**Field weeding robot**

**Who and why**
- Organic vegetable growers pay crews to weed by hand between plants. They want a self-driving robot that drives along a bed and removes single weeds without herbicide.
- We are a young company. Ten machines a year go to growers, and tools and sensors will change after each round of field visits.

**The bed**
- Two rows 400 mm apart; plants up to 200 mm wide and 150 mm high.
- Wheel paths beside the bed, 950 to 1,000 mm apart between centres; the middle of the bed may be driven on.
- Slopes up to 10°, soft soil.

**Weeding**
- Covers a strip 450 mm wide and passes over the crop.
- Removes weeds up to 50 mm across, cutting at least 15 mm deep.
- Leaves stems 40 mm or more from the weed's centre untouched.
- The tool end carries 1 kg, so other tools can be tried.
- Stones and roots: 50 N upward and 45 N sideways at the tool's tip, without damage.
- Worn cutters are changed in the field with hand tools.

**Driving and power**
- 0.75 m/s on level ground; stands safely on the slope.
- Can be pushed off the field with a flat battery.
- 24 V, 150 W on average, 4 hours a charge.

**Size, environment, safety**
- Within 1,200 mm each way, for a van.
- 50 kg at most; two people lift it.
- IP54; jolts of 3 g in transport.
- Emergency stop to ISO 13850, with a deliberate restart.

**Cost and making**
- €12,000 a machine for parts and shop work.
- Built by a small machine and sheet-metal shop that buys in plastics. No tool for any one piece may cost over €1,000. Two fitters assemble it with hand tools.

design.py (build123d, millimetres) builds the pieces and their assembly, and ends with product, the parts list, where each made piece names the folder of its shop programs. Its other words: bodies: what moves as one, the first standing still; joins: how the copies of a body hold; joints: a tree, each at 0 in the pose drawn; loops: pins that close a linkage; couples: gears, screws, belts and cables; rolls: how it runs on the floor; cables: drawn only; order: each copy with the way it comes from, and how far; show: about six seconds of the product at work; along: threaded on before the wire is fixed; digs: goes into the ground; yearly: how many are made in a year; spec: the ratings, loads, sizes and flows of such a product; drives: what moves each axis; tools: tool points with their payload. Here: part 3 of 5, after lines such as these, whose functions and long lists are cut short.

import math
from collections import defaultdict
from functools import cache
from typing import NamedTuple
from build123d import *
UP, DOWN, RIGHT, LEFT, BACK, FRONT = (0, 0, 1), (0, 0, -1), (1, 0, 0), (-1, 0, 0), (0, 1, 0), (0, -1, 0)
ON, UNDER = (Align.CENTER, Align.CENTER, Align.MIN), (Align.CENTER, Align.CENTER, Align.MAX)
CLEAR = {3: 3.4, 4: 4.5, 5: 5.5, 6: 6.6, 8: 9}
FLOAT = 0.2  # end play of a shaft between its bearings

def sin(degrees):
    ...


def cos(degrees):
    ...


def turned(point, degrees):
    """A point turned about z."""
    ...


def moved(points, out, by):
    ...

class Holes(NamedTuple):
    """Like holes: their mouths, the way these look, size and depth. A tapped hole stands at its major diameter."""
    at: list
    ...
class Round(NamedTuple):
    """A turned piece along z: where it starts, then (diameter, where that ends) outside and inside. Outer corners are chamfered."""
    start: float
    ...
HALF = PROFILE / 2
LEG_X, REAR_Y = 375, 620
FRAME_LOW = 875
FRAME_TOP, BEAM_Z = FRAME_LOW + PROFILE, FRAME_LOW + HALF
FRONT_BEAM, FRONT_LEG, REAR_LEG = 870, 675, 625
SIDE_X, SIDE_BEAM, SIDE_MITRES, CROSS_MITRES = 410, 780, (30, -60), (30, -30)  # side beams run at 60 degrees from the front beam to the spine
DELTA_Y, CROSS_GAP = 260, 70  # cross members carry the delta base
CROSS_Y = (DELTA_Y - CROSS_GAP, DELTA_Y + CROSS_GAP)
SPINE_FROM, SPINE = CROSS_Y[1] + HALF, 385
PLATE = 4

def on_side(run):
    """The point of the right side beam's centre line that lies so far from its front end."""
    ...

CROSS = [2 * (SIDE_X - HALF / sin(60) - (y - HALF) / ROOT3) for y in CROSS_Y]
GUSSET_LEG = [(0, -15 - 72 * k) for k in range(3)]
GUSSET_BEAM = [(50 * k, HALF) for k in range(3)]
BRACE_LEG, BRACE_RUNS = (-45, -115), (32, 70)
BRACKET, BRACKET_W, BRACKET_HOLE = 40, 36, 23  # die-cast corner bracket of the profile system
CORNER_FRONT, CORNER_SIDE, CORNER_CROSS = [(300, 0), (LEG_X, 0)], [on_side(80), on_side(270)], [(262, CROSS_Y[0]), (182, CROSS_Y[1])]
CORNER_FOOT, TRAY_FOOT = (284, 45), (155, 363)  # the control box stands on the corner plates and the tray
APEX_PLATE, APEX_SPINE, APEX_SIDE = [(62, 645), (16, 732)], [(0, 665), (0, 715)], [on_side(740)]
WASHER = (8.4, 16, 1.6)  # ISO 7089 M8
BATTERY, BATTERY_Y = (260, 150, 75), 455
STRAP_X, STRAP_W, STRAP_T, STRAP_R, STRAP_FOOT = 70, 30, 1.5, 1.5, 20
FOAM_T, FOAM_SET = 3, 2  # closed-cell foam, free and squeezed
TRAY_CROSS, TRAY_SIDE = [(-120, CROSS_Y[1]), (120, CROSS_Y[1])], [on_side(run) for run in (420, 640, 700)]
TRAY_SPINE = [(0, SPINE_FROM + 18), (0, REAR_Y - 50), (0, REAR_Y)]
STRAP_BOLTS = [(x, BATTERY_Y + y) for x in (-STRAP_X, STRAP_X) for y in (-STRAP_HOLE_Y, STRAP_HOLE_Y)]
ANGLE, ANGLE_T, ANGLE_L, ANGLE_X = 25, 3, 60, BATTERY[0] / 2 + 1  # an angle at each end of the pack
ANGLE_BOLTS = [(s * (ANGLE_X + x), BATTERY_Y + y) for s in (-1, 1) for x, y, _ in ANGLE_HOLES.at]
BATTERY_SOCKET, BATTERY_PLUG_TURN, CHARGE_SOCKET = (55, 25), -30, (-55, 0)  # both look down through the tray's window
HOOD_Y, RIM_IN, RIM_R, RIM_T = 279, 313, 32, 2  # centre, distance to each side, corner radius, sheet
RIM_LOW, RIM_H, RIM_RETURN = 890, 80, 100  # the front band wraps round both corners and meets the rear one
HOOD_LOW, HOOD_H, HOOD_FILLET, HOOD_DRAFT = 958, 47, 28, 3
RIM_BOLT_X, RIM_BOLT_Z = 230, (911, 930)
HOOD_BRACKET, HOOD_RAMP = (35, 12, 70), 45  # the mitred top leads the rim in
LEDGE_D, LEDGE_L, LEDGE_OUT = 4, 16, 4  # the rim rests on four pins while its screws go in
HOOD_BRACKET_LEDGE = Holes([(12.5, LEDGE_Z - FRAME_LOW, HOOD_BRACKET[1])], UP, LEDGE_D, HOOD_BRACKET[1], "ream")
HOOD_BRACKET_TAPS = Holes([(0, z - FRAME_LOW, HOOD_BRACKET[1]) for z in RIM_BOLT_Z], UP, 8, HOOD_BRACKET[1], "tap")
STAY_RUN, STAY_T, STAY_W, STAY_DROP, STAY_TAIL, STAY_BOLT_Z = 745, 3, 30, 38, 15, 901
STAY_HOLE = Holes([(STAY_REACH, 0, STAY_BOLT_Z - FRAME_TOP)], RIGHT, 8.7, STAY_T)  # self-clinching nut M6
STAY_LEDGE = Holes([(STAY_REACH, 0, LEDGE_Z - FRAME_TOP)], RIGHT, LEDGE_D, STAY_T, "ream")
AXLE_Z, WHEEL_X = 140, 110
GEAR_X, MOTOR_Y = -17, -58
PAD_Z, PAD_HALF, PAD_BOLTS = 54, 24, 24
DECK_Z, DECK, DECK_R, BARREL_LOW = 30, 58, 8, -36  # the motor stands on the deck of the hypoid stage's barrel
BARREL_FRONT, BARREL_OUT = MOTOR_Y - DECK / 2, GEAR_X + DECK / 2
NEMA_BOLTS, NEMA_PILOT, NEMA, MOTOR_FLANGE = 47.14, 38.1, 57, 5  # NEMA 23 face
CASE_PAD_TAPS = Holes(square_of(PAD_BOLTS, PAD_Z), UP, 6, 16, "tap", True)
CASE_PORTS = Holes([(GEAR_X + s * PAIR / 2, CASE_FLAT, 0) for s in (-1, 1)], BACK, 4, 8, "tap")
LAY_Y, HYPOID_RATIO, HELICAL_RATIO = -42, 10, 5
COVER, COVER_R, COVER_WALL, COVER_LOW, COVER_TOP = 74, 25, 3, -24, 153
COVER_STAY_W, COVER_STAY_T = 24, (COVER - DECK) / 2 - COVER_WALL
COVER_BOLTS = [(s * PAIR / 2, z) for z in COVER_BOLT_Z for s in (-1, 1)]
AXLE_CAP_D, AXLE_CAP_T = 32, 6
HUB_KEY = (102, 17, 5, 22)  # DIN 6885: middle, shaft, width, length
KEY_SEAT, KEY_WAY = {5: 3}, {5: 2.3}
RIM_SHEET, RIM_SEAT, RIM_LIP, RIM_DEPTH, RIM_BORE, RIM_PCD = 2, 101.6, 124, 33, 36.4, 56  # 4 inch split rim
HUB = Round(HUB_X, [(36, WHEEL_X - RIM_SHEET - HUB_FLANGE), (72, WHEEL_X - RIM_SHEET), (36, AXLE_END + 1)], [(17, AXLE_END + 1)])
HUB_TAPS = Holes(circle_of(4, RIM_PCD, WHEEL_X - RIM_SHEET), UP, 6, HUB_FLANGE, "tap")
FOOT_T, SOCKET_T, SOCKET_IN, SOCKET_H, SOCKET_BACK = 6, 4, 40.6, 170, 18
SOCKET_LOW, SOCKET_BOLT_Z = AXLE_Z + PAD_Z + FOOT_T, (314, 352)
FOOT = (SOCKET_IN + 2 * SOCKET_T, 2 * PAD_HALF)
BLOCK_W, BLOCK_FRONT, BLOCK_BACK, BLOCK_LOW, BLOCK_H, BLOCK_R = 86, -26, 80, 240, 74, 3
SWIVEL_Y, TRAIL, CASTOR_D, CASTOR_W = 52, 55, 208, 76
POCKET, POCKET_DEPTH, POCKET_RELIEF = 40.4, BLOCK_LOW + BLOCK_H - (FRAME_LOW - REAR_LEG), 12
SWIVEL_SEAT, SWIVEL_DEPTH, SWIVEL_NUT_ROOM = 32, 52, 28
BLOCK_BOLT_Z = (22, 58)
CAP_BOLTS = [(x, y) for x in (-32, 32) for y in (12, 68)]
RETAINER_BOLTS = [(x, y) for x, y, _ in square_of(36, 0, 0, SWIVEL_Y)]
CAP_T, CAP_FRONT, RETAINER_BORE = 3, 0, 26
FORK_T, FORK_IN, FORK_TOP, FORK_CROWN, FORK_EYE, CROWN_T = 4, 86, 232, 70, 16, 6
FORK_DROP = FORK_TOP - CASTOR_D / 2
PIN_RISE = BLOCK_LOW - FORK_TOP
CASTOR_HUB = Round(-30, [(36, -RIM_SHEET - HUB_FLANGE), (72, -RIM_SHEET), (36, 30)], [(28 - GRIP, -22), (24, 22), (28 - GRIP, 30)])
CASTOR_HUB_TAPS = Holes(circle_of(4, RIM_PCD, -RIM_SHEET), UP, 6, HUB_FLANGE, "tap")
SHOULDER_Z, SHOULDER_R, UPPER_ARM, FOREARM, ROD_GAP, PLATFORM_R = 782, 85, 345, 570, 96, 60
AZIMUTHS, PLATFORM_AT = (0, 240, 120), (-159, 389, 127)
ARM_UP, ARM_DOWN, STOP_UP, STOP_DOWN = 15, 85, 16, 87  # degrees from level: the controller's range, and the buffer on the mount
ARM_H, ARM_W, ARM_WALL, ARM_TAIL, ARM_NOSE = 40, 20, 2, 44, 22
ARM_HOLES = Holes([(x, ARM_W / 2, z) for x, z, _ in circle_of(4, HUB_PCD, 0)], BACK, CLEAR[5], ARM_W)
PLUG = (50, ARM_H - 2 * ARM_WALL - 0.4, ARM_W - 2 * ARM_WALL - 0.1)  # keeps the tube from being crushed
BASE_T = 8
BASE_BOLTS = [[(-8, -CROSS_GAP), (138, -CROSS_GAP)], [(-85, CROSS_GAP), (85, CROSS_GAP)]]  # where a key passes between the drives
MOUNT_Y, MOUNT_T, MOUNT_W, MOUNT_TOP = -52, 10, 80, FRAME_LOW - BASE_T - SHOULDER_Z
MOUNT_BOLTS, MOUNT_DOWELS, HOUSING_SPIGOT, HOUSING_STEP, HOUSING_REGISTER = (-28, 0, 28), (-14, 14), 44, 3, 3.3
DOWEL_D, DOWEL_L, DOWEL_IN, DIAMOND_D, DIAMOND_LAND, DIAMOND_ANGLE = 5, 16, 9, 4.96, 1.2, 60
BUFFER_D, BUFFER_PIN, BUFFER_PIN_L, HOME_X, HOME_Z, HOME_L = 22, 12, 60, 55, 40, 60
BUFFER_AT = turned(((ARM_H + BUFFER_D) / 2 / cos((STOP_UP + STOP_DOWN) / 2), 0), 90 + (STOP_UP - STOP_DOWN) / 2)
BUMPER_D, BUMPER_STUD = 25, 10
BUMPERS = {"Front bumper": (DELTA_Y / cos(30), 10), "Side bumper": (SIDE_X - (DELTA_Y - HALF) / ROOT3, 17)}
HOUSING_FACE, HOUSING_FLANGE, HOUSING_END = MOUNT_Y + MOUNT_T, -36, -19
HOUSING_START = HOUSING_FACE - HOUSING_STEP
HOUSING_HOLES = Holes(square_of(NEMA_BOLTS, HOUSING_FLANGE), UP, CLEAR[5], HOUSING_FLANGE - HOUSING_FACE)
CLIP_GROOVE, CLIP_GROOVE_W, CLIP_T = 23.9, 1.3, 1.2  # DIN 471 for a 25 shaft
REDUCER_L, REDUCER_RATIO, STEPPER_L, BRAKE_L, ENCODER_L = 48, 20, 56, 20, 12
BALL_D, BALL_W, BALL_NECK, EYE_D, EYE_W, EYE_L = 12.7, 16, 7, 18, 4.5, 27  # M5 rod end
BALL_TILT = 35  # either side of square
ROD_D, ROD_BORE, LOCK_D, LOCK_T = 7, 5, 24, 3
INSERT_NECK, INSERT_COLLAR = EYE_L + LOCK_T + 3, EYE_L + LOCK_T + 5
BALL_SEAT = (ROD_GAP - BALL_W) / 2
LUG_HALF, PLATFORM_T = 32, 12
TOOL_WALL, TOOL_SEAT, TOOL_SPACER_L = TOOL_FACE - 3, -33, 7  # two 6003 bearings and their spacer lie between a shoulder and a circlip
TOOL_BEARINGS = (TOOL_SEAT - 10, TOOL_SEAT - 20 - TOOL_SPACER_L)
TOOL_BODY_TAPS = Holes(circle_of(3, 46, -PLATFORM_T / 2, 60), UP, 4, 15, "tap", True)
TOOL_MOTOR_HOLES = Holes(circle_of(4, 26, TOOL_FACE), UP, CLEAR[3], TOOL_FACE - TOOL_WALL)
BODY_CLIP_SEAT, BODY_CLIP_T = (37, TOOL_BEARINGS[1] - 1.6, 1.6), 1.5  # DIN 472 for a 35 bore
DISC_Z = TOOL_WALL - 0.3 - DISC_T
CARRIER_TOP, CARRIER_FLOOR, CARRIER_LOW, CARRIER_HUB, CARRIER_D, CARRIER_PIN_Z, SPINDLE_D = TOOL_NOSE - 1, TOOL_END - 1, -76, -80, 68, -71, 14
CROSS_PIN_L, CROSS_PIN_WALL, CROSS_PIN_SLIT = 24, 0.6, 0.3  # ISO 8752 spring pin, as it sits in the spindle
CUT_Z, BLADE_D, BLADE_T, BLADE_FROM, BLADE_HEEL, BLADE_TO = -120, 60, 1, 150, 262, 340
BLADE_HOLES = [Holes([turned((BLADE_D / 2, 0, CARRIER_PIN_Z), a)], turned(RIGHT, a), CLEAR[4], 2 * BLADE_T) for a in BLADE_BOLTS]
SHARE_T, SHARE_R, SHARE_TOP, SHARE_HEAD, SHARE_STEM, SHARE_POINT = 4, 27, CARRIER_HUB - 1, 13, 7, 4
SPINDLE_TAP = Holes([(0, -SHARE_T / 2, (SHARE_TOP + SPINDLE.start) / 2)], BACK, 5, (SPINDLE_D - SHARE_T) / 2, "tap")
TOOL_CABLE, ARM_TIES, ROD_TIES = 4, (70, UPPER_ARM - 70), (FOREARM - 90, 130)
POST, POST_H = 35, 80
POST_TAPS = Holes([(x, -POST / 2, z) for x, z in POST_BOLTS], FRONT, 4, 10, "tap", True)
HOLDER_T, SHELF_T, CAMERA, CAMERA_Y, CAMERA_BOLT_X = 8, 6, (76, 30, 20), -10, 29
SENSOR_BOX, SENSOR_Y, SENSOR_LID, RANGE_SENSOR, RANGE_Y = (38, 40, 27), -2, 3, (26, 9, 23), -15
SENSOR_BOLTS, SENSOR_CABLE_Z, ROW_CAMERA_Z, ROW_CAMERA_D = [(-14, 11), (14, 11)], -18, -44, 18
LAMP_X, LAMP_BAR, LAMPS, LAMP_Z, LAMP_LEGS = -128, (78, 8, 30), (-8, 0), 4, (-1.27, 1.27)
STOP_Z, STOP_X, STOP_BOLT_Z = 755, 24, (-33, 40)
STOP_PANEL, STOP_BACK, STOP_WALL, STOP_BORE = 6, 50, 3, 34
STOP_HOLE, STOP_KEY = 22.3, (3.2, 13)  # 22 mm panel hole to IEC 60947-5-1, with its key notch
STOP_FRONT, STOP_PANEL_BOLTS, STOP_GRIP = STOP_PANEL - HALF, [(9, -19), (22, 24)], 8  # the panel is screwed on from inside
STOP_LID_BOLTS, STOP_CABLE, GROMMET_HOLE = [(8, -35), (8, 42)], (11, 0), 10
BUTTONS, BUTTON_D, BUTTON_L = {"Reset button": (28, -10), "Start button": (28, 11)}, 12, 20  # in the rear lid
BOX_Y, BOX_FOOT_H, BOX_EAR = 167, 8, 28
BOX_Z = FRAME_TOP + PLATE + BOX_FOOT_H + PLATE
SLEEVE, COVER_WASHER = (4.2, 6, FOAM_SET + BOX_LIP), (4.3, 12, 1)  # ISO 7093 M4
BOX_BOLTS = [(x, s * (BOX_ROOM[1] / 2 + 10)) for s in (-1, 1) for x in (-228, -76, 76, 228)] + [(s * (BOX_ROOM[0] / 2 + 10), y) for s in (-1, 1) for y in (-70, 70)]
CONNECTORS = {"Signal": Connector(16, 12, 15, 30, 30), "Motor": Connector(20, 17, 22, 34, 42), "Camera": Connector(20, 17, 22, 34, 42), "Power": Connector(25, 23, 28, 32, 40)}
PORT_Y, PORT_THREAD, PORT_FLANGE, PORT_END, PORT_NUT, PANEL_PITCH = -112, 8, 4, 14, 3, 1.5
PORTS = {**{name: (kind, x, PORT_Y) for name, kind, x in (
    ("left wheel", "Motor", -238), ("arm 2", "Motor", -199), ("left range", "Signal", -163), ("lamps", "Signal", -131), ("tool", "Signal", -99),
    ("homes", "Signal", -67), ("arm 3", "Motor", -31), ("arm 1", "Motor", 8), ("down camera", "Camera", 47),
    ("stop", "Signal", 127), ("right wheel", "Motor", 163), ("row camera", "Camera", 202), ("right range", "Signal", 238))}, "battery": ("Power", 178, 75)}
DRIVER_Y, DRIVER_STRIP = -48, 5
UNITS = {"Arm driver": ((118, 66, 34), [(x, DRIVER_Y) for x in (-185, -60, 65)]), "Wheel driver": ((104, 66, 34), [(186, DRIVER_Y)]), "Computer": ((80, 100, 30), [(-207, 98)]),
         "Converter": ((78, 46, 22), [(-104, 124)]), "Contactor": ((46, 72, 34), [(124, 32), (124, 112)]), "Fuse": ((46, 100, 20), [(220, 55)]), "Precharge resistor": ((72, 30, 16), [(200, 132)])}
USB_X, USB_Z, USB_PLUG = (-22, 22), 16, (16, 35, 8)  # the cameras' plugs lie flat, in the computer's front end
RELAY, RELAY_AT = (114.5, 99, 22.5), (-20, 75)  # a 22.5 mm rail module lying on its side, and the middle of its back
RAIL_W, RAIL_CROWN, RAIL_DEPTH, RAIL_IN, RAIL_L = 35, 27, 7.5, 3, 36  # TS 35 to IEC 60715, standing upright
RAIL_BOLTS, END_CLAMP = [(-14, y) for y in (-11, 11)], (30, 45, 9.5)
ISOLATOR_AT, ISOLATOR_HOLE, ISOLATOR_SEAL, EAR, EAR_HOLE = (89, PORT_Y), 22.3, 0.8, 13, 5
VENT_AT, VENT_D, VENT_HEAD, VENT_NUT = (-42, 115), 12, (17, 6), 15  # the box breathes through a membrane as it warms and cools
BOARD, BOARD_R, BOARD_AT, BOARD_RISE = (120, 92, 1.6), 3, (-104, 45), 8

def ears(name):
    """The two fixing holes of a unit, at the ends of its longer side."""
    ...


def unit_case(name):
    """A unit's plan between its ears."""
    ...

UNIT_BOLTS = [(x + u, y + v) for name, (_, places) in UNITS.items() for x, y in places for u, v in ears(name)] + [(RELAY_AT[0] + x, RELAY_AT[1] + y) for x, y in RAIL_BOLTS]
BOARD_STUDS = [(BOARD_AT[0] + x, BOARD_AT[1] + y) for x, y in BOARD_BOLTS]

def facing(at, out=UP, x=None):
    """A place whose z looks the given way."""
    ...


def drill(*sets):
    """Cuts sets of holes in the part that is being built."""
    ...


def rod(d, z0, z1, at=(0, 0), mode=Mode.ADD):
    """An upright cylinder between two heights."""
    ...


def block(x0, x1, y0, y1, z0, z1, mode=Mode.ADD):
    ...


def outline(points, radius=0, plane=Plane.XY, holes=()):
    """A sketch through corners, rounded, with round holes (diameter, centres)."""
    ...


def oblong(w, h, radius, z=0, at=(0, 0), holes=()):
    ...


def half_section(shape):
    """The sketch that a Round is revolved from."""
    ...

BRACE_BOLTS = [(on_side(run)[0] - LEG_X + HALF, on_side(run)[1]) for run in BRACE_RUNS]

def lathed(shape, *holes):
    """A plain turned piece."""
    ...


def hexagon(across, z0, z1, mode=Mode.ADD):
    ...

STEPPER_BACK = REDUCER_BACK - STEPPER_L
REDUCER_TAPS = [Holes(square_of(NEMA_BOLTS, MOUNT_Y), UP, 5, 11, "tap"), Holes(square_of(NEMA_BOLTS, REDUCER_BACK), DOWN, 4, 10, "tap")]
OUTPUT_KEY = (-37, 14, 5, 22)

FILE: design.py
def make_row_camera():
    return lathed(Round(0, [(ROW_CAMERA_D + 3, 4), (ROW_CAMERA_D, 33)], [(0, 31.5), (12, 33)]))


def make_range_sensor():
    with BuildPart() as part:
        Box(*RANGE_SENSOR, align=ON)
        drill(Holes([(x, -RANGE_SENSOR[1] / 2, 16) for x in (-5, 5)], FRONT, 4, 1))
    return part.part


def make_lamp():
    with BuildPart() as part:
        revolve(half_section(Round(0, [(3.8, 1), (3, 3.7), (3, 5.1, 1)], chamfer=0)))
        for x in LAMP_LEGS:
            rod(0.5, -4, 0, (x, 0))
    return part.part


def make_stop_button():
    with BuildPart() as part:
        revolve(half_section(Round(-38, [(20, -14), (22, 0), (28, 4), (16, 10), (30, 18)], [(0, 17.5), (9, 18)])))
        fillet(part.edges().filter_by(GeomType.CIRCLE).filter_by(lambda e: e.radius > 14.9).sort_by(Axis.Z)[-1], 0.5)
        block(0.2 - STOP_KEY[0] / 2, STOP_KEY[0] / 2 - 0.2, 0, STOP_KEY[1] - 0.3, -3, 0)
    return part.part


def make_push_button():
    return lathed(Round(-BUTTON_L, [(10, -10), (BUTTON_D, 0), (15, 2), (9, 4)]))


def make_panel_nut(d, across, high):
    with BuildPart() as part:
        hexagon(across, 0, high)
        rod(d, 0, high, mode=Mode.SUBTRACT)
    return part.part


def make_socket_nut(size):
    return make_panel_nut(size.panel, size.across, PORT_NUT)


def make_vent():
    """The panel's face lies at z = 0; the membrane closes the bore inside the head."""
    with BuildPart() as part:
        hexagon(VENT_HEAD[0], 0, VENT_HEAD[1])
        rod(VENT_D, -PORT_THREAD, 0)
        rod(VENT_D / 2, -PORT_THREAD, VENT_HEAD[1] / 2, mode=Mode.SUBTRACT)
    return part.part


def make_isolator():
    with BuildPart() as part:
        extrude(oblong(42, 42, 5), 32)
        rod(22, -13, 0)
        block(-10, 10, -3, 3, -30, -13)
    return part.part


def make_unit(name):
    """A cased unit of the control box: a foot with two holes, the case, and its plugs."""
    (w, d, h), case = UNITS[name][0], unit_case(name)
    with BuildPart() as part:
        extrude(oblong(w, d, 2, holes=[(CLEAR[4], ears(name))]), 3)
        extrude(oblong(*case, 2), h - 4)
        if "driver" in name:
            block(-case[0] / 2 + 3, case[0] / 2 - 3, -d / 2 - DRIVER_STRIP, -d / 2 + 12, h - 14, h)
        else:
            for s in (-1, 1):
                block(2 - case[0] / 2, case[0] / 2 - 2, s * case[1] / 2, s * (case[1] / 2 - 11), h - 4, h)
        if min(w, d) > 60:
            with Locations((0, 8 * (w > d), h - 4)):
                with GridLocations(8, 0, int(case[0] // 8) - 1, 1):
                    Box(2, 44, 4, align=ON)
        if name == "Computer":
            with Locations(*[(x, -(case[1] + USB_PLUG[1]) / 2, USB_Z) for x in USB_X]):
                Box(*USB_PLUG)
    return part.part


def make_relay_rail():
    """A stub of top-hat rail on its foot; the relay's back lies at x = 0."""
    back = RAIL_IN - RAIL_DEPTH
    with BuildPart() as part:
        block(back, RAIL_IN, -RAIL_CROWN / 2, RAIL_CROWN / 2, 0, RAIL_L)
        block(RAIL_IN - 1, RAIL_IN, -RAIL_W / 2, RAIL_W / 2, 0, RAIL_L)
        block(back + 1, RAIL_IN, 1 - RAIL_CROWN / 2, RAIL_CROWN / 2 - 1, 0, RAIL_L, Mode.SUBTRACT)
        block(back - 2, back, -RAIL_W / 2, RAIL_W / 2, 0, RAIL_L)
        extrude(oblong(15, RAIL_W, 0, at=(back - 7.5, 0), holes=[(CLEAR[4], RAIL_BOLTS)]), 3)
    return part.part


def make_rail_module(w, d, h):
    """A case that grips the rail's two flanges."""
    with BuildPart() as part:
        extrude(oblong(w, d, 2, at=(w / 2, 0)), h)
        block(0, RAIL_IN, -RAIL_CROWN / 2 - 0.3, RAIL_CROWN / 2 + 0.3, 0, h, Mode.SUBTRACT)
        block(RAIL_IN - 1, RAIL_IN, -RAIL_W / 2, RAIL_W / 2, 0, h, Mode.SUBTRACT)
    return part.part


def coupling(size):
    """The threaded barrel of a socket, with its key."""
    rod(size.barrel, PORT_FLANGE, PORT_END)
    rod(size.barrel - 3, PORT_END - 7, PORT_END, mode=Mode.SUBTRACT)
    block(size.barrel / 2 - 2.5, size.barrel / 2 - 1, -0.7, 0.7, PORT_END - 7, PORT_END)


def make_socket(size):
    """The panel's face lies at z = 0, the barrel points to +z; key and flat lie toward +x."""
    with BuildPart() as part:
        rod(size.panel, -PORT_THREAD, 0)
        split(bisect_by=Plane.YZ.offset(size.flat), keep=Keep.BOTTOM)
        hexagon(size.across, 0, PORT_FLANGE)
        coupling(size)
    return part.part


def make_plug(size):
    """As it sits on its socket, with the lead toward +x."""
    with BuildPart() as part:
        revolve(half_section(Round(PORT_FLANGE + 1, [(size.nut, PORT_END + 4), (size.nut - 2, size.drop + size.nut / 2 - 1)], chamfer=1)))
        rod(size.barrel, PORT_FLANGE, PORT_END, mode=Mode.SUBTRACT)
        rod(size.barrel - 3.3, PORT_END - 6, PORT_END)
        block(size.barrel / 2 - 2.7, size.barrel / 2 - 1, -0.9, 0.9, PORT_END - 6, PORT_END, Mode.SUBTRACT)
        with Locations(facing((0, 0, size.drop), RIGHT)):
            Cylinder(size.nut / 2 - 2, size.reach, align=ON)
    return part.part


BATTERY_PORT = facing((*BATTERY_SOCKET, 0), DOWN, turned(RIGHT, BATTERY_PLUG_TURN))


def make_battery():
    with BuildPart() as socket:
        rod(30, 0, PORT_FLANGE)
        coupling(CONNECTORS["Power"])
    with BuildPart() as part:
        extrude(oblong(*BATTERY[:2], 8), BATTERY[2])
        rod(24, -12, 0, CHARGE_SOCKET)  # with its cap on
        add(BATTERY_PORT * socket.part)
    return part.part


def make_box_foot():
    return lathed(Round(-12, [(6, 0), (20, BOX_FOOT_H), (6, BOX_FOOT_H + 12)]))


def make_bumper(name):
    return lathed(Round(-BUMPER_STUD, [(8, 0), (BUMPER_D, BUMPERS[name][1])]))


def make_insert(d, length):
    return lathed(Round(-length, [(d + 1, 0)], [(d, 0)], 0))


def make_standoff():
    with BuildPart() as part:
        hexagon(5.5, 0, BOARD_RISE)
        rod(3, 0, BOARD_RISE, mode=Mode.SUBTRACT)
    return part.part


def make_stud(d, length):
    return lathed(Round(0, [(d, length)], chamfer=0))


def make_clinch_nut():
    return lathed(Round(-0.9, [(STAY_HOLE.d, 0), (11, 4)], [(6, 4)], 0))


def make_grommet(bore):
    """A push-in grommet with a barb, for a wall of 3."""
    return lathed(Round(-4.5, [(GROMMET_HOLE - 0.4, -3, GROMMET_HOLE + 1), (GROMMET_HOLE, 0), (GROMMET_HOLE + 4, 1.5)], [(bore, 1.5)], 0))


def cable_tie(loop):
    with BuildPart() as part:
        extrude(offset(loop, 1, mode=Mode.PRIVATE), 1.8, both=True)
        extrude(loop, 1.8, both=True, mode=Mode.SUBTRACT)
    return part.part


def make_arm_tie():
    w, h, out = ARM_W / 2, ARM_H / 2, ARM_W / 2 + TOOL_CABLE + 0.4
    return cable_tie(outline([(-w, -h), (w, -h), (out, -2), (out, 2), (w, h), (-w, h)], plane=Plane.YZ))


def make_rod_tie():
    with BuildSketch() as loop:
        with Locations((-(TOOL_CABLE + 0.4) / 2, 0)):
            SlotCenterToCenter(TOOL_CABLE + 0.4, ROD_D)
    return cable_tie(loop.sketch)


# ======== Where the copies stand, and the order in which they go together ========
PLACES, BODIES, JOINS, SLOT_NUTS, SCREWS = defaultdict(list), defaultdict(list, frame=[]), [], defaultdict(list), set()
HERE = Location()


def point(frame, at=(0, 0, 0)):
    return [round(v, 4) for v in (frame * Pos(*at)).position]


def way(frame, out):
    return [round(v, 6) for v in (frame * Pos(*out)).position - frame.position]


def place(piece, body, *frames):
    """Adds copies of a piece to a body, and gives their names."""
    names = [f"{piece}-{len(PLACES[piece]) + k + 1}" for k in range(len(frames))]
    PLACES[piece] += frames
    BODIES[body] += names
    return names


def put(names, out=None, travel=30, frame=HERE, **more):
    return {"put": list(names), **({"from": way(frame, out), "travel": travel} if out else {}), **more}


def group(name, steps, out, travel, frame=HERE, **more):
    """What is built aside, and then put in as one."""
    return [{"group": name, "steps": steps}, put(["@" + name], out, travel, frame, **more)]


def join(kind, first, second):
    JOINS.extend([a, b, kind] for a in first for b in second)


def screws(name, at, out, frame=HERE, body="frame"):
    """Machine screws go in with medium thread locker, unless their nut locks. Those of the box's cover go in dry, at 1.5 N m, since locker cracks polycarbonate.
    An M8 that bears on nylon is tightened to 2 N m only."""
    SCREWS.add(name)
    return put(place(name, body, *[frame * facing(p, out) for p in at]), out, float(name.rpartition("x")[2]) + 2, frame)


def washed(name, at, out, frame=HERE):
    """M8 screws on washers; at lies under the washers."""
    return [put(place("Washer", "frame", *[frame * facing(p, out) for p in at]), out, 5, frame), screws(name, moved(at, out, WASHER[2]), out, frame)]


def slot_nuts(profile, at, out, frame=HERE):
    """at lies on the profile's face."""
    for p in at:
        SLOT_NUTS[profile] += place("Slot nut", "frame", facing(point(frame, p), way(frame, out), RUNS[profile][0]))


def slot_screws(profile, at, out, frame=HERE, grip=PLATE, name="ISO7380 M8x16", by=screws):
    """Screws into slot nuts."""
    slot_nuts(profile, at, out, frame)
    return by(name, moved(at, out, grip), out, frame)

def loaded(profile, out, travel):
    """A profile takes its slot nuts before it goes in. Each is slid to its mark, where its spring ball holds it."""
    return group(profile[:-2].lower() + " " + profile[-1], [put([profile]), put(SLOT_NUTS[profile], *RUNS[profile])], out, travel)


def bearing(size, frame, outer, inner):
    """Both rings of a sealed (2RS) bearing, each on its body and its seat."""
    rings = []
    for ring, (body, seat_copy) in (("outer", outer), ("inner", inner)):
        rings += place(f"Bearing {size} {ring}", body, frame)
        join("press", rings[-1:], seat_copy)
    return rings


def on_top(points, z=FRAME_TOP):
    return [(x, y, z) for x, y in points]


def mirrored(points, s):
    return [(s * p[0], *p[1:]) for p in points]


SIDES = {"right": 1, "left": -1}
FLIP = {1: HERE, -1: Pos(0, 0, BEAM_Z) * Rot(0, 180, 0) * Pos(0, 0, -BEAM_Z)}

# ---- Frame ----
front_beam, = place("Front beam", "frame", Pos(0, 0, BEAM_Z))
cross_members = [place(name, "frame", Pos(0, y, BEAM_Z))[0] for name, y in zip(("Front cross member", "Rear cross member"), CROSS_Y)]
spine, = place("Spine", "frame", Pos(0, SPINE_FROM, BEAM_Z) * Rot(0, 0, 90))
side_beam = {s: place("Side beam", "frame", FLIP[s] * Pos(SIDE_X, HALF, BEAM_Z) * Rot(0, 0, 120))[0] for s in (1, -1)}
front_leg = {s: place("Front leg", "frame", Pos(s * LEG_X, 0, FRAME_LOW))[0] for s in (1, -1)}
rear_leg, = place("Rear leg", "frame", Pos(0, REAR_Y, FRAME_LOW))
RUNS = {front_beam: (RIGHT, FRONT_BEAM), spine: (BACK, SPINE), rear_leg: (UP, REAR_LEG), **{m: (RIGHT, round(n) + 30) for m, n in zip(cross_members, CROSS)},
        **{side_beam[s]: ((s * cos(60), -sin(60), 0), SIDE_BEAM + 30) for s in (1, -1)}, **{front_leg[s]: (UP, FRONT_LEG) for s in (1, -1)}}


def gusset(beam_copy, leg_copy, top, inward, out):
    """A gusset on that face of a leg and the beam above it."""
    face = Location(Plane(Vector(top) + Vector(out) * HALF, x_dir=inward, z_dir=Vector(inward).cross(Vector(UP))))
    side = UP if Vector(way(face, UP)).dot(Vector(out)) > 0 else DOWN
    return [put(place("Gusset", "frame", face * Pos(0, 0, 0 if side == UP else -PLATE)), out, 10),
            slot_screws(beam_copy, on_top(GUSSET_BEAM, 0), side, face), slot_screws(leg_copy, on_top(GUSSET_LEG, 0), side, face)]


def corner_bracket(at, s, upright=None):
    """A bracket under the front beam, against a leg or the camera post."""
    frame = Pos(at, 0, FRAME_LOW) * Rot(0, 0, 90 - 90 * s)
    foot = [(0, 0, -BRACKET_HOLE)]
    return [put(place("Corner bracket", "frame", frame), (s, 0, -1), 10), slot_screws(front_beam, [(BRACKET_HOLE, 0, 0)], DOWN, frame),
            slot_screws(upright, foot, RIGHT, frame) if upright else screws("ISO7380 M8x16", moved(foot, RIGHT, PLATE), RIGHT, frame)]


rear_gussets = [step for s in (1, -1) for step in gusset(spine, rear_leg, (0, REAR_Y, FRAME_LOW), FRONT, (s, 0, 0))]
spine_brackets = []
for s in (1, -1):
    S = facing((s * HALF, SPINE_FROM, BEAM_Z), FRONT, (s, 0, 0))
    spine_brackets += [put(place("Corner bracket", "frame", S), (s, 1, 0), 10), slot_screws(cross_members[1], [(BRACKET_HOLE, 0, 0)], DOWN, S), slot_screws(spine, [(0, 0, -BRACKET_HOLE)], RIGHT, S)]
tray, tray_studs = place("Battery tray", "frame", Pos(0, 0, FRAME_TOP)), place("Strap stud", "frame", *[Pos(*p) for p in on_top(STRAP_BOLTS + ANGLE_BOLTS)])
join("press", tray_studs, tray)
plates = [*group("tray", [put(tray), put(tray_studs, DOWN, 14)], UP, 30), slot_screws(cross_members[1], on_top(TRAY_CROSS), UP), slot_screws(spine, on_top(TRAY_SPINE), UP),
          put(place("Apex plate", "frame", Pos(0, 0, FRAME_LOW - PLATE)), DOWN, 10), slot_screws(spine, on_top(APEX_SPINE, FRAME_LOW), DOWN)]
for side, s in SIDES.items():
    plates += [slot_screws(side_beam[s], on_top(mirrored(TRAY_SIDE, s)), UP), slot_screws(side_beam[s], on_top(mirrored(APEX_SIDE, s), FRAME_LOW), DOWN),
               put(place("Corner plate", "frame", Pos(0, 0, FRAME_TOP + PLATE / 2) * Rot(0, 90 - 90 * s, 0) * Pos(0, 0, -PLATE / 2)), UP),
               slot_screws(front_beam, on_top(mirrored(CORNER_FRONT, s)), UP), slot_screws(side_beam[s], on_top(mirrored(CORNER_SIDE, s)), UP),
               *[slot_screws(member, on_top(mirrored([p], s)), UP) for member, p in zip(cross_members, CORNER_CROSS)]]
    inner = Pos(s * (LEG_X - HALF), 0, FRAME_LOW)
    plates += [put(place(f"{side.title()} side gusset", "frame", inner), (-s, 0, 0), 10), slot_screws(front_leg[s], [(0, 0, z) for z in BRACE_LEG], (-s, 0, 0), inner),
               slot_screws(side_beam[s], on_top(mirrored(BRACE_BOLTS, s), 0), DOWN, inner),
               *gusset(front_beam, front_leg[s], (s * LEG_X, 0, FRAME_LOW), (-s, 0, 0), FRONT), *corner_bracket(s * (LEG_X + HALF), s, front_leg[s])]

# ---- Wheel drives: one unit, turned half round for the left side ----
JOINTS, COUPLES, DRIVES, LOOPS, WHEELS, running_gear = [], [], [], [], [], []


def hinge(name, on, moves, frame, at, axis, **more):
    JOINTS.append({"name": name, "type": "hinge", "on": on, "moves": moves, "at": point(frame, at), "axis": way(frame, axis), **more})


def key(spec, frame, body):
    middle, shaft, width, length = spec
    return place(f"Key {width}", body, frame * facing((shaft / 2 - KEY_SEAT[width], 0, middle), RIGHT, UP))


def rimmed(tyre, centre, body):
    """A tyre between its two rim halves."""
    halves = place("Rim half", body, centre, centre * Rot(180, 0, 0))
    join("press", tyre, halves)
    return [put(tyre), put(halves[:1], UP, 50, centre), put(halves[1:], DOWN, 50, centre)]


DRIVE = {s: Pos(s * LEG_X, 0, AXLE_Z) * Rot(0, 0, 90 - 90 * s) for s in (1, -1)}
for side, s in SIDES.items():
    D, wheel, lay_body, rotor_body = DRIVE[s], f"{side} wheel", f"{side} layshaft", f"{side} motor"
    X, M, V = D * facing((0, 0, 0), RIGHT, FRONT), D * Pos(GEAR_X, MOTOR_Y, 0), D * facing((GEAR_X, BARREL_FRONT, 0), FRONT, RIGHT)
    case, axle, layshaft = place("Gear case", "frame", D), place("Axle", wheel, X), place("Layshaft", lay_body, D * facing((0, LAY_Y, 0), RIGHT))
    motor = [place(name, rotor_body if name == "Wheel rotor" else "frame", M)[0] for name in ("Wheel stator", "Wheel rotor", "Wheel brake", "Wheel encoder")]
    foot, socket = place("Socket foot", "frame", D * Pos(0, 0, PAD_Z)), place("Leg socket", "frame", Pos(s * LEG_X, 0, SOCKET_LOW))
    tyre = place("Drive tyre", wheel, facing((s * (LEG_X + WHEEL_X), 0, AXLE_Z), LEFT, DOWN))
    join("weld", socket, foot)  # MIG, outside corner
    unit = [put(case + axle + layshaft + motor), screws("ISO7380 M4x6", CASE_PORTS.at, BACK, D),
            put(key(HUB_KEY, X, wheel), RIGHT, 10, X), put(place("Wheel hub", wheel, X), RIGHT, 40, D),
            put(place("Axle cap", wheel, X * Pos(0, 0, HUB.end)), RIGHT, 10, D), screws("ISO7380 M8x25", [(0, 0, HUB.end + AXLE_CAP_T)], UP, X, wheel),
            *group(f"{side} socket", [put(foot), put(socket, UP, 10)], UP, 10), screws("ISO10642 M6x20", moved(CASE_PAD_TAPS.at, UP, FOOT_T), UP, D),
            *group(f"{side} cover", [put(place("Motor cover", "frame", D)), put(place("Cover stay", "frame", V), DOWN, 165),
                                     screws("ISO7380 M4x8", on_top(COVER_BOLTS[2:], COVER_STAY_T + COVER_WALL), UP, V)], UP, 185),
            screws("ISO7380 M4x16", on_top(COVER_BOLTS[:2], COVER_STAY_T + COVER_WALL), UP, V)]
    running_gear += [*group(f"{side} drive", unit, DOWN, SOCKET_H + 5),
                     *slot_screws(front_leg[s], [(s * LEG_X, -HALF, z) for z in SOCKET_BOLT_Z], FRONT, by=washed),
                     *[step for k in (1, -1) for step in slot_screws(front_leg[s], [(s * LEG_X + k * HALF, 0, z) for z in SOCKET_BOLT_Z], (k, 0, 0), grip=FOOT[0] / 2 - HALF, by=washed)],
                     *group(f"{side} tyre", rimmed(tyre, X * Pos(0, 0, WHEEL_X), wheel), RIGHT, 70, D),
                     screws("ISO4762 M6x16", moved(HUB_TAPS.at, UP, 2 * RIM_SHEET), UP, X, wheel)]
    hinge(wheel, "frame", wheel, D, (0, 0, 0), RIGHT)
    hinge(lay_body, "frame", lay_body, D, (0, LAY_Y, 0), RIGHT)
    hinge(rotor_body, "frame", rotor_body, M, (0, 0, DECK_Z), UP)
    COUPLES += [{"follows": lay_body, "drive": wheel, "ratio": -HELICAL_RATIO, "between": layshaft + axle, "unit": True},
                {"follows": rotor_body, "drive": lay_body, "ratio": HYPOID_RATIO, "between": motor[1:2] + layshaft, "unit": True}]
    # 0.06 N m an ampere through 50:1 at 80 % efficiency. Pulling forward presses the castor down: there the driver allows 6.3 A for good and 10.5 A at most.
    # Backward torque lifts the castor from 14.4 N m on the level and 13.9 on 15 degrees, so the driver's limits that way are set lower, each to 12 N m at the wheel:
    # 3.2 A in braking, where the gears' friction helps, and 5 A in reversing. Speed ramps at 0.5 m/s2, and is held to 0.15 m/s on slopes of over 5 degrees.
    # The brake gives 10 to 12.5 N m at the wheel and holds on 15 degrees; it closes only once the motor is off. With its release latched, the robot is pushed, but can't be started.
    DRIVES.append({"joint": wheel, "by": motor[:2], "rated": 15, "peak": 25, "speed": 3000 * 6 / (HYPOID_RATIO * HELICAL_RATIO), "brake": True})
    WHEELS.append([wheel, tyre[0]])

# ---- Castor ----
B = Pos(0, REAR_Y, BLOCK_LOW)
F = Pos(0, REAR_Y + SWIVEL_Y, FORK_TOP)
R = F * facing((0, -TRAIL, -FORK_DROP), RIGHT, FRONT)
castor_block, fork, swivel_pin = place("Castor block", "frame", B), place("Fork crown", "fork", F), place("Swivel pin", "fork", F)
cheeks = place("Fork cheek", "fork", *[F * facing((x, 0, 0), RIGHT, BACK) for x in (FORK_IN / 2, -FORK_IN / 2 - FORK_T)])
castor_hub, castor_axle, castor_tyre = place("Castor hub", "castor wheel", R), place("Castor axle", "fork", R), place("Castor tyre", "castor wheel", R)
join("weld", swivel_pin + cheeks, fork)  # MIG fillets, in a jig
upper, lower = (bearing("6002", B * Pos(0, SWIVEL_Y, z), ("frame", castor_block), ("fork", swivel_pin)) for z in (SWIVEL_DEPTH - 9, 0))
castor_wheel = [put(castor_hub), *[put(bearing("6001", R * facing((0, 0, k * (CASTOR_HUB.end - 8)), (0, 0, k)), ("castor wheel", castor_hub), ("fork", castor_axle)), (k, 0, 0), 12) for k in (1, -1)],
                *group("castor tyre", rimmed(castor_tyre, R, "castor wheel"), RIGHT, 80), screws("ISO4762 M6x16", moved(CASTOR_HUB_TAPS.at, UP, 2 * RIM_SHEET), UP, R, "castor wheel"),
                put(castor_axle, RIGHT, 90), *[put(place("Castor spacer", "fork", R * facing((0, 0, k * CASTOR_HUB.end), (0, 0, k))), (k, 0, 0), 16) for k in (1, -1)]]
castor = [put(castor_block), put(upper, DOWN, 56), put(place("Swivel spacer", "frame", B * Pos(0, SWIVEL_Y, 9)), DOWN, 46), put(lower, DOWN, 12),
          put(place("Bearing retainer", "frame", B * Pos(0, 0, -CAP_T)), DOWN, 10), screws("ISO7380 M5x12", on_top(RETAINER_BOLTS, -CAP_T), DOWN, B),
          *group("fork", [put(fork), put(cheeks, DOWN, 10), put(swivel_pin, UP, 10)], DOWN, 80), put(place("Swivel nut", "fork", B * Pos(0, SWIVEL_Y, SWIVEL_DEPTH + FLOAT)), UP, 25),
          put(place("Castor cap", "frame", B * Pos(0, 0, BLOCK_H)), UP, 10), screws("ISO4017 M6x10", on_top(CAP_BOLTS, BLOCK_H + CAP_T), UP, B),
          *group("castor wheel", castor_wheel, FRONT, 160), *[screws("ISO7380 M8x16", [(0, 0, k * (FORK_IN / 2 + FORK_T))], (0, 0, k), R, "fork") for k in (1, -1)]]
running_gear += [*group("castor", castor, DOWN, POCKET_DEPTH + 10), *slot_screws(rear_leg, [(0, -HALF, z) for z in BLOCK_BOLT_Z], FRONT, B, -BLOCK_FRONT - HALF, "ISO7380 M8x20", washed),
                 *[step for k in (1, -1) for step in slot_screws(rear_leg, [(k * HALF, 0, z) for z in BLOCK_BOLT_Z], (k, 0, 0), B, BLOCK_W / 2 - HALF, "ISO7380 M8x35", washed)]]
hinge("swivel", "frame", "fork", F, (0, 0, PIN_RISE + SWIVEL_DEPTH / 2), UP)
hinge("castor wheel", "fork", "castor wheel", R, (0, 0, 0), UP)
WHEELS.append(["castor wheel", castor_tyre[0]])

# ---- Delta arm ----
SHOULDER = [Pos(0, DELTA_Y, SHOULDER_Z) * Rot(0, 0, a) * Pos(SHOULDER_R, 0, 0) for a in AZIMUTHS]
P = Pos(*PLATFORM_AT)


def shoulder_angle(k, platform):
    """How far below level that upper arm stands with the platform's middle at this point."""
    x, y, z = point(SHOULDER[k].inverse(), platform)
    x += PLATFORM_R
    return math.degrees(math.atan2(-z, x) - math.acos((x * x + y * y + z * z + UPPER_ARM ** 2 - FOREARM ** 2) / (2 * UPPER_ARM * math.hypot(x, z))))


ANGLES = [shoulder_angle(k, PLATFORM_AT) for k in range(3)]
ARM = [S * Rot(0, angle, 0) for S, angle in zip(SHOULDER, ANGLES)]
delta_base, platform = place("Delta base", "frame", Pos(0, DELTA_Y, FRAME_LOW - BASE_T)), place("Platform", "platform", P)
shoulders, forearms, wrists, inserts, RODS = [put(delta_base)], [], [], [], {}
for k, (S, A) in enumerate(zip(SHOULDER, ARM)):
    n = k + 1
    arm_body, rotor_body, fixed, moving = f"arm {n}", f"rotor {n}", S * facing((0, 0, 0), BACK, LEFT), A * facing((0, 0, 0), BACK, RIGHT)
    mount, housing, shaft = place("Shoulder mount", "frame", fixed * Pos(0, 0, MOUNT_Y)), place("Bearing housing", "frame", fixed), place("Shoulder shaft", arm_body, moving)
    reducer = place("Reducer case", "frame", fixed) + place("Reducer output", arm_body, moving) + place("Reducer sun", rotor_body, fixed)
    motor = [place(name, rotor_body if name == "Arm rotor" else "frame", fixed)[0] for name in ("Arm stator", "Arm rotor", "Arm brake", "Arm encoder")]
    circlip = place("Circlip", arm_body, moving * Pos(0, 0, HOUSING_START - CLIP_T))
    pin = place("Buffer pin", "frame", S * facing((BUFFER_AT[0], MOUNT_Y, BUFFER_AT[1]), BACK))
    buffer = place("Buffer", "frame", S * facing((BUFFER_AT[0], MOUNT_Y + BUFFER_PIN_L - ARM_W, BUFFER_AT[1]), BACK))
    dowels = [place(name, "frame", S * Pos(x, MOUNT_Y + MOUNT_T / 2, MOUNT_TOP - DOWEL_IN))[0] for name, x in zip(("Dowel", "Diamond pin"), MOUNT_DOWELS)]
    # dowel and buffer pin are m6 in H7, set with retaining compound; the diamond pin is p6 in H7, and goes in with its lands toward the mount's faces
    for kind, *pair in (("press", reducer[2:], motor[1:2]), ("snap", circlip, shaft), ("press", pin, mount), ("press", buffer, pin), ("press", dowels, mount)):
        join(kind, *pair)
    near, far = (bearing("6805", fixed * Pos(0, 0, z), ("frame", housing), (arm_body, shaft)) for z in (HOUSING_END - 7, HOUSING_START))
    # A tube through the empty far seat backs the near bearing's inner ring while the shaft goes in. The far bearing is then pressed on both rings, with shaft and housing on a stepped anvil.
    spindle = [put(housing), put(near, BACK, 10, S), put(shaft, BACK, 35, S), put(far, FRONT, 12, S), put(circlip, FRONT, 8, S)]
    upper_arm, studs = place("Upper arm", arm_body, A), [place("Elbow stud", arm_body, A * facing((UPPER_ARM, 0, 0), (0, s, 0))) for s in (1, -1)]
    shoulder = [put(mount), put(dowels, UP, 12), put(pin, BACK, 12, S), put(buffer, BACK, 25, S),
                *group(f"gearmotor {n}", [put(reducer), put(key(OUTPUT_KEY, moving, arm_body), RIGHT, 10, A), put(motor, FRONT, 25, S),
                                          screws("ISO4762 M4x12", moved(REDUCER_TAPS[1].at, DOWN, MOTOR_FLANGE), DOWN, fixed)], FRONT, 35, S),
                *group(f"spindle {n}", spindle, BACK, 70, S), screws("ISO4762 M5x25", HOUSING_HOLES.at, UP, fixed),
                *group(f"upper arm {n}", [put(upper_arm), put(place("Arm plug", arm_body, moving * Pos(0, 0, -PLUG[2] / 2)), LEFT, 70, A)], BACK, 25, S),
                screws("ISO4762 M5x25", ARM_HOLES.at, BACK, A, arm_body)]
    shoulders += [*group(f"shoulder {n}", shoulder, DOWN, 12), screws("ISO10642 M5x20", [(x, MOUNT_Y + MOUNT_T / 2, MOUNT_TOP + BASE_T) for x in MOUNT_BOLTS], UP, S),
                  put(place("Home sensor", "frame", S * Pos(HOME_X, 0, HOME_Z)), UP, HOME_L), put(place("Sensor nut", "frame", S * Pos(HOME_X, 0, MOUNT_TOP + BASE_T)), UP, 12)]
    forearms += [put(studs[0], BACK, 12, S), put(studs[1], FRONT, 12, S), put(place("Elbow bolt", arm_body, A * facing((UPPER_ARM, 65, 0), BACK)), BACK, 110, S)]
    # each shoulder's whole range; the three together keep to the work zone
    hinge(f"shoulder {n}", "frame", arm_body, S, (0, 0, 0), BACK, range=[round(-ARM_UP - ANGLES[k], 1), round(ARM_DOWN - ANGLES[k], 1)])
    hinge(rotor_body, "frame", rotor_body, S, (0, STEPPER_BACK, 0), BACK)
    COUPLES.append({"follows": rotor_body, "drive": f"shoulder {n}", "ratio": REDUCER_RATIO, "between": [reducer[2], reducer[1]], "unit": True})
    # 1.3 N m at rest and 0.65 at 600 rpm, through 20:1 at 92 % efficiency. At the soil a newton asks up to 0.29 N m downward and 0.54 sideways.
    DRIVES.append({"joint": f"shoulder {n}", "by": motor[:2], "rated": 12, "peak": 24, "speed": 600 * 6 / REDUCER_RATIO, "brake": True})
    for letter, s in (("a", -1), ("b", 1)):
        name, out, L = f"rod {n}{letter}", (0, s, 0), P * Rot(0, 0, AZIMUTHS[k])
        high, low, across = Vector(point(A, (UPPER_ARM, s * ROD_GAP / 2, 0))), Vector(point(L, (PLATFORM_R, s * ROD_GAP / 2, 0))), Vector(way(S, BACK))
        swing = round(BALL_TILT + abs(90 - across.get_angle(high - low)))
        # A rod end tilts BALL_TILT either side of square; the range is counted from the rod as it stands, by its longer side
        ball = {"type": "ball", "axis": list(across), "range": {"tilt": [-swing, swing], "lean": [-swing, swing], "turn": [-90, 90]}}
        RODS[name] = Location(Plane(low, x_dir=across.cross(high - low), z_dir=high - low))
        tube = place("Forearm tube", name, RODS[name] * Pos(0, 0, INSERT_COLLAR))
        steps = [put(tube)]
        for end, body, centre in ((RODS[name], "platform", low), (RODS[name] * Pos(0, 0, FOREARM) * Rot(0, 180, 0), arm_body, high)):
            rod_insert = place("Rod insert", name, end)
            join("glue", rod_insert, tube)  # epoxy, cured in a length jig
            steps += [put(rod_insert, DOWN, 18, end), put(place("Lock wheel", name, end * Pos(0, 0, EYE_L)), DOWN, 15, end),
                      put(place("Rod end", name, end) + place("Rod end ball", body, facing(centre, across)), DOWN, 12, end)]
        forearms += [*group(name, steps, out, 30, S), put(place("Elbow nut", arm_body, A * facing((UPPER_ARM, s * (BALL_SEAT + BALL_W), 0), out)), out, 12, S)]
        insert = place("Platform insert", "platform", L * facing((PLATFORM_R, s * LUG_HALF, 0), out))
        join("press", insert, platform)  # knurled and set in hot
        inserts.append(put(insert, out, 12, L))
        wrists += [put(place("Wrist cone", "platform", L * facing((PLATFORM_R, 0, 0), out)), DOWN, 20),
                   screws("ISO4762 M5x35", [(PLATFORM_R, s * (BALL_SEAT + BALL_W), 0)], out, L, "platform")]
        JOINTS.append({"name": f"elbow {n}{letter}", "on": arm_body, "moves": name, "at": list(high), **ball})
        if name == "rod 1a":
            JOINTS.append({"name": "wrist", "on": name, "moves": "platform", "at": list(low), **ball})
        else:
            LOOPS.append({"type": "ball", "between": [name, "platform"], "at": list(low), "axis": list(across)})

# ---- Tool ----
tool_body, tool_spindle, carrier, blade = place("Tool body", "platform", P), place("Tool spindle", "tool", P), place("Blade carrier", "tool", P), place("Blade", "tool", P)
tool_motor, cross_pin = place("Tool motor", "platform", P) + place("Tool rotor", "tool", P), place("Cross pin", "tool", P * facing((0, -CROSS_PIN_L / 2, CARRIER_PIN_Z), BACK, RIGHT))
share, disc = place("Share", "tool", P * Rot(90, 0, 0)), place("Coupling disc", "tool", P * Pos(0, 0, DISC_Z))
spindle_clip, body_clip = place("Spindle circlip", "tool", P * Pos(0, 0, TOOL_SEAT)), place("Body circlip", "platform", P * Pos(0, 0, TOOL_BEARINGS[1] - BODY_CLIP_T))
upper, lower = (bearing("6003", P * Pos(0, 0, z), ("platform", tool_body), ("tool", tool_spindle)) for z in TOOL_BEARINGS)
blade_inserts = place("Blade insert", "tool", *[P * facing(moved(h.at, h.out, -BLADE_T - 0.2)[0], h.out) for h in BLADE_HOLES])
join("press", cross_pin, tool_spindle)
join("press", blade_inserts, carrier)  # set in hot
join("snap", spindle_clip, tool_spindle)
join("snap", body_clip, tool_body)
cartridge = [put(tool_spindle), put(lower, UP, 36), put(place("Spindle spacer", "platform", P * Pos(0, 0, TOOL_BEARINGS[0] - TOOL_SPACER_L)), UP, 26), put(upper, UP, 20), put(spindle_clip, UP, 10)]
tool = [put(platform), *inserts, put(tool_body, DOWN, 10), screws("ISO4762 M4x25", moved(TOOL_BODY_TAPS.at, UP, PLATFORM_T), UP, P, "platform"),
        put(tool_motor, UP, 65), {**screws("ISO4762 M3x8", moved(TOOL_MOTOR_HOLES.at, DOWN, TOOL_MOTOR_HOLES.depth), DOWN, P, "platform"), "travel": 46},
        put(disc, DOWN, 42), *group("tool spindle", cartridge, DOWN, 42), put(body_clip, DOWN, 36),  # the disc goes in greased
        *group("carrier", [put(carrier), *[put([insert], h.out, 15) for insert, h in zip(blade_inserts, BLADE_HOLES)]], DOWN, 42), put(cross_pin, BACK, 48),
        put(share, DOWN, 15), screws("ISO7380 M5x10", moved(SPINDLE_TAP.at, BACK, SHARE_T), BACK, P, "tool"),
        put(blade, DOWN, 66), *[put(place("Blade screw", "tool", P * facing(h.at[0], h.out)), h.out, 14) for h in BLADE_HOLES]]
hinge("tool", "platform", "tool", P, (0, 0, TOOL_BEARINGS[0]), UP)
# 0.05 N m at 6000 rpm through 30:1 at 80 % efficiency; the motor's own driver limits it to twice that.
# The camera gives the ground's height, and the hoe sinks 20 below it at 15 mm/s, less a turn than its edges are relieved; the skirt stays 8 clear.
# In soil of 0.1 to 0.3 MPa the cut asks 0.4 to 1.1 N m. Point and edges, worn 0.5 flat, bear on 60 mm2: 6 to 18 N down. Only the blade's 20 mm2 pull aside: 2 to 6 N.
DRIVES.append({"joint": "tool", "by": tool_motor, "rated": 1.2, "peak": 2.4, "speed": 200 * 6})
bumpers = []
for azimuth, name, profile in zip(AZIMUTHS, ("Side bumper", "Front bumper", "Side bumper"), (side_beam[1], front_beam, side_beam[-1])):
    U = Pos(0, DELTA_Y, FRAME_LOW) * Pos(*turned((BUMPERS[name][0], 0), azimuth))
    slot_nuts(profile, [(0, 0, 0)], DOWN, U)
    bumpers += place(name, "frame", U * facing((0, 0, 0), DOWN))
delta = [put(bumpers, DOWN, BUMPER_STUD + 2), *group("delta", shoulders, DOWN, 30),
         *[slot_screws(member, on_top(row, 0), DOWN, Pos(0, DELTA_Y, FRAME_LOW), BASE_T, "ISO7380 M8x20") for member, row in zip(cross_members, BASE_BOLTS)],
         *forearms, *group("platform", tool, DOWN, 30), *wrists]
arm_ties, rod_ties = place("Arm tie", "arm 3", *[ARM[2] * Pos(x, 0, 0) for x in ARM_TIES]), place("Rod tie", "rod 3b", *[RODS["rod 3b"] * Pos(0, 0, z) for z in ROD_TIES])
join("tie", arm_ties, ["Upper arm-3"])
join("tie", rod_ties, ["Forearm tube-6"])
delta.append(put(arm_ties + rod_ties, in_place="tied"))

# ---- Sensors and stop button ----
C = Pos(0, 0, FRAME_LOW)
sensors = [put(place("Camera post", "frame", C), DOWN, 10), *[step for s in (1, -1) for step in corner_bracket(s * POST / 2, s)],
           *group("camera", [put(place("Camera holder", "frame", C)), put(place("Down camera", "frame", C * Pos(0, CAMERA_Y, -POST_H - SHELF_T)), DOWN, 10),
                             screws("ISO4762 M3x12", [(s * CAMERA_BOLT_X, CAMERA_Y, -POST_H) for s in (-1, 1)], UP, C)], FRONT, 30),
           screws("ISO4762 M4x16", moved(POST_TAPS.at, FRONT, HOLDER_T), FRONT, C)]
for s, lid in ((1, "Camera lid"), (-1, "Sensor lid")):
    H = C * Pos(s * RIM_BOLT_X, 0, 0)
    lid = place(lid, "frame", H)
    sensors += [put(place("Sensor housing", "frame", H), DOWN, 10), {**slot_screws(front_beam, [(0, 0, 0)], DOWN, H), "travel": 45},
                put(place("Range sensor", "frame", H * Pos(0, RANGE_Y, -SENSOR_BOX[2])), DOWN, 28), put(lid, DOWN, 10),
                screws("TAPPING 2.9x13", on_top(SENSOR_BOLTS, -SENSOR_BOX[2] - SENSOR_LID), DOWN, H)]
    if s > 0:
        row_camera = place("Row camera", "frame", H * facing((0, SENSOR_Y - SENSOR_BOX[1] / 2 + 30, ROW_CAMERA_Z), FRONT))
        join("glue", row_camera, lid)
        sensors.append(put(row_camera, BACK, 35))
L = C * Pos(LAMP_X, -HALF, 0)
lamp_bar, lamps = place("Lamp bar", "frame", L), place("Lamp", "frame", *[L * facing((x, 3 - LAMP_BAR[1], LAMP_Z), FRONT, RIGHT) for x in LAMPS])
join("glue", lamps, lamp_bar)
sensors += [*group("lamps", [put(lamp_bar), put(lamps, BACK, 12)], FRONT, 15), slot_screws(front_beam, [(20, 0, HALF)], FRONT, L)]
# The left leg's stop is the right one's turned half round, under a plain lid: reset and start stand on the right only
STOPS = {1: Pos(LEG_X + HALF, 0, STOP_Z), -1: Pos(-LEG_X - HALF, 0, STOP_Z) * Rot(0, 180, 0)}
for side, s in SIDES.items():
    E = STOPS[s]
    stop_panel, stop_inserts = place("Stop panel", "frame", E), place("Stop insert", "frame", *[E * facing((x, STOP_FRONT, z), BACK) for x, z in STOP_PANEL_BOLTS])
    stop_lid = place("Stop lid" if s > 0 else "Plain stop lid", "frame", E)
    stop_grommet = place("Stop grommet" if s > 0 else "Small grommet", "frame", E * facing((STOP_CABLE[0], STOP_BACK + STOP_WALL, STOP_CABLE[1]), BACK))
    join("press", stop_inserts, stop_panel)  # set in hot
    join("snap", stop_grommet, stop_lid)
    panel = [put(stop_panel), put(stop_inserts, BACK, 6), put(place("Stop button", "frame", E * facing((STOP_X, -HALF, 0), FRONT, RIGHT)), FRONT, 42),
             put(place("Panel nut", "frame", E * facing((STOP_X, STOP_FRONT, 0), BACK)), BACK, 36)]
    rear_lid = [put(stop_lid), put(stop_grommet, BACK, 10)]
    if s > 0:
        rear_lid += [put([place(name, "frame", E * facing((x, STOP_BACK + STOP_WALL, z), BACK))[0] for name, (x, z) in BUTTONS.items()], BACK, BUTTON_L + 2),
                     put(place("Button nut", "frame", *[E * facing((x, STOP_BACK, z), FRONT, RIGHT) for x, z in BUTTONS.values()]), FRONT, BUTTON_L)]
    sensors += [*group(f"{side} stop", [put(place("Stop housing", "frame", E)), *group(f"{side} stop panel", panel, FRONT, 36),
                                        screws("ISO4762 M3x12", [(x, STOP_FRONT + STOP_GRIP, z) for x, z in STOP_PANEL_BOLTS], BACK, E)], RIGHT, 10, E),
                slot_screws(front_leg[s], [(0, 0, z) for z in STOP_BOLT_Z], RIGHT, E),
                *group(f"{side} stop lid", rear_lid, BACK, BUTTON_L), screws("TAPPING 2.9x13", [(x, STOP_BACK + STOP_WALL, z) for x, z in STOP_LID_BOLTS], BACK, E)]

# ---- Control box and battery ----
K, T = Pos(0, BOX_Y, BOX_Z), Pos(0, BATTERY_Y, FRAME_TOP + PLATE)
feet = [(s * x, y) for x, y in (CORNER_FOOT, TRAY_FOOT) for s in (1, -1)]
box_base = place("Box base", "frame", K)
box_studs = [copy for name, points in (("Unit stud", UNIT_BOLTS), ("Board stud", BOARD_STUDS)) for copy in place(name, "frame", *[K * Pos(*p) for p in on_top(points, -PLATE)])]
join("press", box_studs, box_base)
PORT = {name: K * facing((x, y, -PLATE), DOWN, BACK) for name, (_, x, y) in PORTS.items()}
sockets, plugs = ([place(f"{kind} {part}", "frame", PORT[name])[0] for name, (kind, _, _) in PORTS.items()] for part in ("socket", "plug"))
socket_nuts = [place(f"Socket nut M{CONNECTORS[kind].panel}", "frame", K * facing((x, y, 0), UP, BACK))[0] for kind, x, y in PORTS.values()]
rail, safety_relay, end_clamp = (place(name, "frame", K * Pos(*RELAY_AT, z)) for name, z in (("Relay rail", 0), ("Safety relay", 0), ("End clamp", RELAY[2])))
join("clamp", safety_relay + end_clamp, rail)
box = [put(box_base), put(box_studs, DOWN, 14), put(sockets, DOWN, 12), put(socket_nuts, UP, 8),
       put(place("Vent", "frame", K * facing((*VENT_AT, -PLATE), DOWN)), DOWN, 12), put(place("Vent nut", "frame", K * Pos(*VENT_AT)), UP, 8),
       put(place("Isolator seal", "frame", K * Pos(*ISOLATOR_AT)), UP, 10), put(place("Isolator", "frame", K * Pos(*ISOLATOR_AT, ISOLATOR_SEAL)), UP, 35),
       put(place("Panel nut", "frame", K * facing((*ISOLATOR_AT, -PLATE), DOWN)), DOWN, 30),
       put([copy for name, (_, places) in UNITS.items() for copy in place(name, "frame", *[K * Pos(*p) for p in places])] + rail, UP, 10),
       put(place("Unit nut", "frame", *[K * Pos(*p) for p in on_top(UNIT_BOLTS, 3)]), UP, 8), put(place("Standoff", "frame", *[K * Pos(*p) for p in BOARD_STUDS]), UP, 8),
       put(safety_relay, UP, RAIL_L + 2), put(end_clamp, UP, 16),
       put(place("Controller board", "frame", K * Pos(*BOARD_AT, BOARD_RISE)), UP, 10), screws("ISO7380 M3x5", on_top(BOARD_STUDS, BOARD_RISE + BOARD[2]), UP, K)]

electrics = [put(place("Box foot", "frame", *[Pos(*p) for p in on_top(feet, FRAME_TOP + PLATE)]), UP, 14), put(place("Foot nut", "frame", *[facing(p, DOWN) for p in on_top(feet)]), DOWN, 55),
             *group("control box", box, UP, 40), put(place("Foot nut", "frame", *[Pos(*p) for p in on_top(feet, BOX_Z)]), UP, 12),
             put(place("Box gasket", "frame", K), UP, 45), put(place("Gasket spacer", "frame", *[K * Pos(*p) for p in BOX_BOLTS]), UP, 10),
             put(place("Box cover", "frame", K * Pos(0, 0, FOAM_SET)), UP, 45), put(place("Cover washer", "frame", *[K * Pos(*p) for p in on_top(BOX_BOLTS, SLEEVE[2])]), UP, 5),
             screws("ISO7380 M4x10", on_top(BOX_BOLTS, SLEEVE[2] + COVER_WASHER[2]), UP, K),
             put(place("Battery stop", "frame", *[T * Rot(0, 0, a) * Pos(ANGLE_X, 0, 0) for a in (0, 180)]), UP, 14),
             put(place("Strap nut", "frame", *[Pos(*p) for p in on_top(ANGLE_BOLTS, FRAME_TOP + PLATE + ANGLE_T)]), UP, 10), put(place("Battery", "frame", T), UP, 30)]
for k, x in enumerate((-STRAP_X, STRAP_X)):
    strap, pad = place("Battery strap", "frame", T * Pos(x, 0, 0)), place("Strap pad", "frame", T * Pos(x, 0, BATTERY[2] + FOAM_SET - FOAM_T))
    join("glue", pad, strap)  # self-adhesive
    electrics += group(f"strap {k + 1}", [put(strap), put(pad, DOWN, 80)], UP, 80)
electrics.append(put(place("Strap nut", "frame", *[Pos(*p) for p in on_top(STRAP_BOLTS, FRAME_TOP + PLATE + STRAP_T)]), UP, 10))
electrics += [put([plug], DOWN, 60) for plug in plugs + place("Power plug", "frame", T * BATTERY_PORT)]  # the battery is plugged in last

# ---- Hood ----
G = Pos(0, HOOD_Y, RIM_LOW)
front_rim, rear_rim, hood = place("Front rim", "frame", G), place("Rear rim", "frame", G), place("Hood", "frame", Pos(0, HOOD_Y, HOOD_LOW))
join("weld", front_rim, rear_rim)  # TIG butt welds, dressed flush
bead = place("Hood bead", "frame", Pos(0, HOOD_Y, HOOD_LOW))
join("glue", bead, hood + front_rim + rear_rim)
lid, lid_screws = [], []
for side, s in SIDES.items():
    H, Y = C * facing((s * RIM_BOLT_X, -HALF, 0), FRONT, RIGHT), Pos(*mirrored([on_side(STAY_RUN)], s)[0], FRAME_TOP) * Rot(0, 0, 90 - 60 * s)
    stay, stay_nut = place("Rim stay", "frame", Y), place("Clinch nut", "frame", Y * facing(moved(STAY_HOLE.at, LEFT, STAY_T)[0], LEFT))
    bracket = place("Hood bracket", "frame", H)
    ledges = [place("Ledge pin", "frame", frame * facing(moved(hole.at, hole.out, LEDGE_OUT - LEDGE_L)[0], hole.out)) for frame, hole in ((H, HOOD_BRACKET_LEDGE), (Y, STAY_LEDGE))]
    join("press", ledges[0], bracket)
    join("press", stay_nut + ledges[1], stay)
    lid += [*group(f"{side} bracket", [put(bracket), put(ledges[0], FRONT, LEDGE_L)], FRONT, 10), slot_screws(front_beam, [(0, HALF, 0)], UP, H, HOOD_BRACKET[1], "ISO10642 M8x25"),
            *group(f"{side} stay", [put(stay), put(stay_nut, LEFT, 10, Y), put(ledges[1], LEFT, 10, Y)], UP, 10), slot_screws(side_beam[s], [(0, 0, 0)], UP, Y, STAY_T)]
    lid_screws += [*washed("ISO7380 M8x12", moved(HOOD_BRACKET_TAPS.at, UP, RIM_T), UP, H), screws("ISO7380 M6x10", moved(STAY_HOLE.at, RIGHT, RIM_T), RIGHT, Y)]
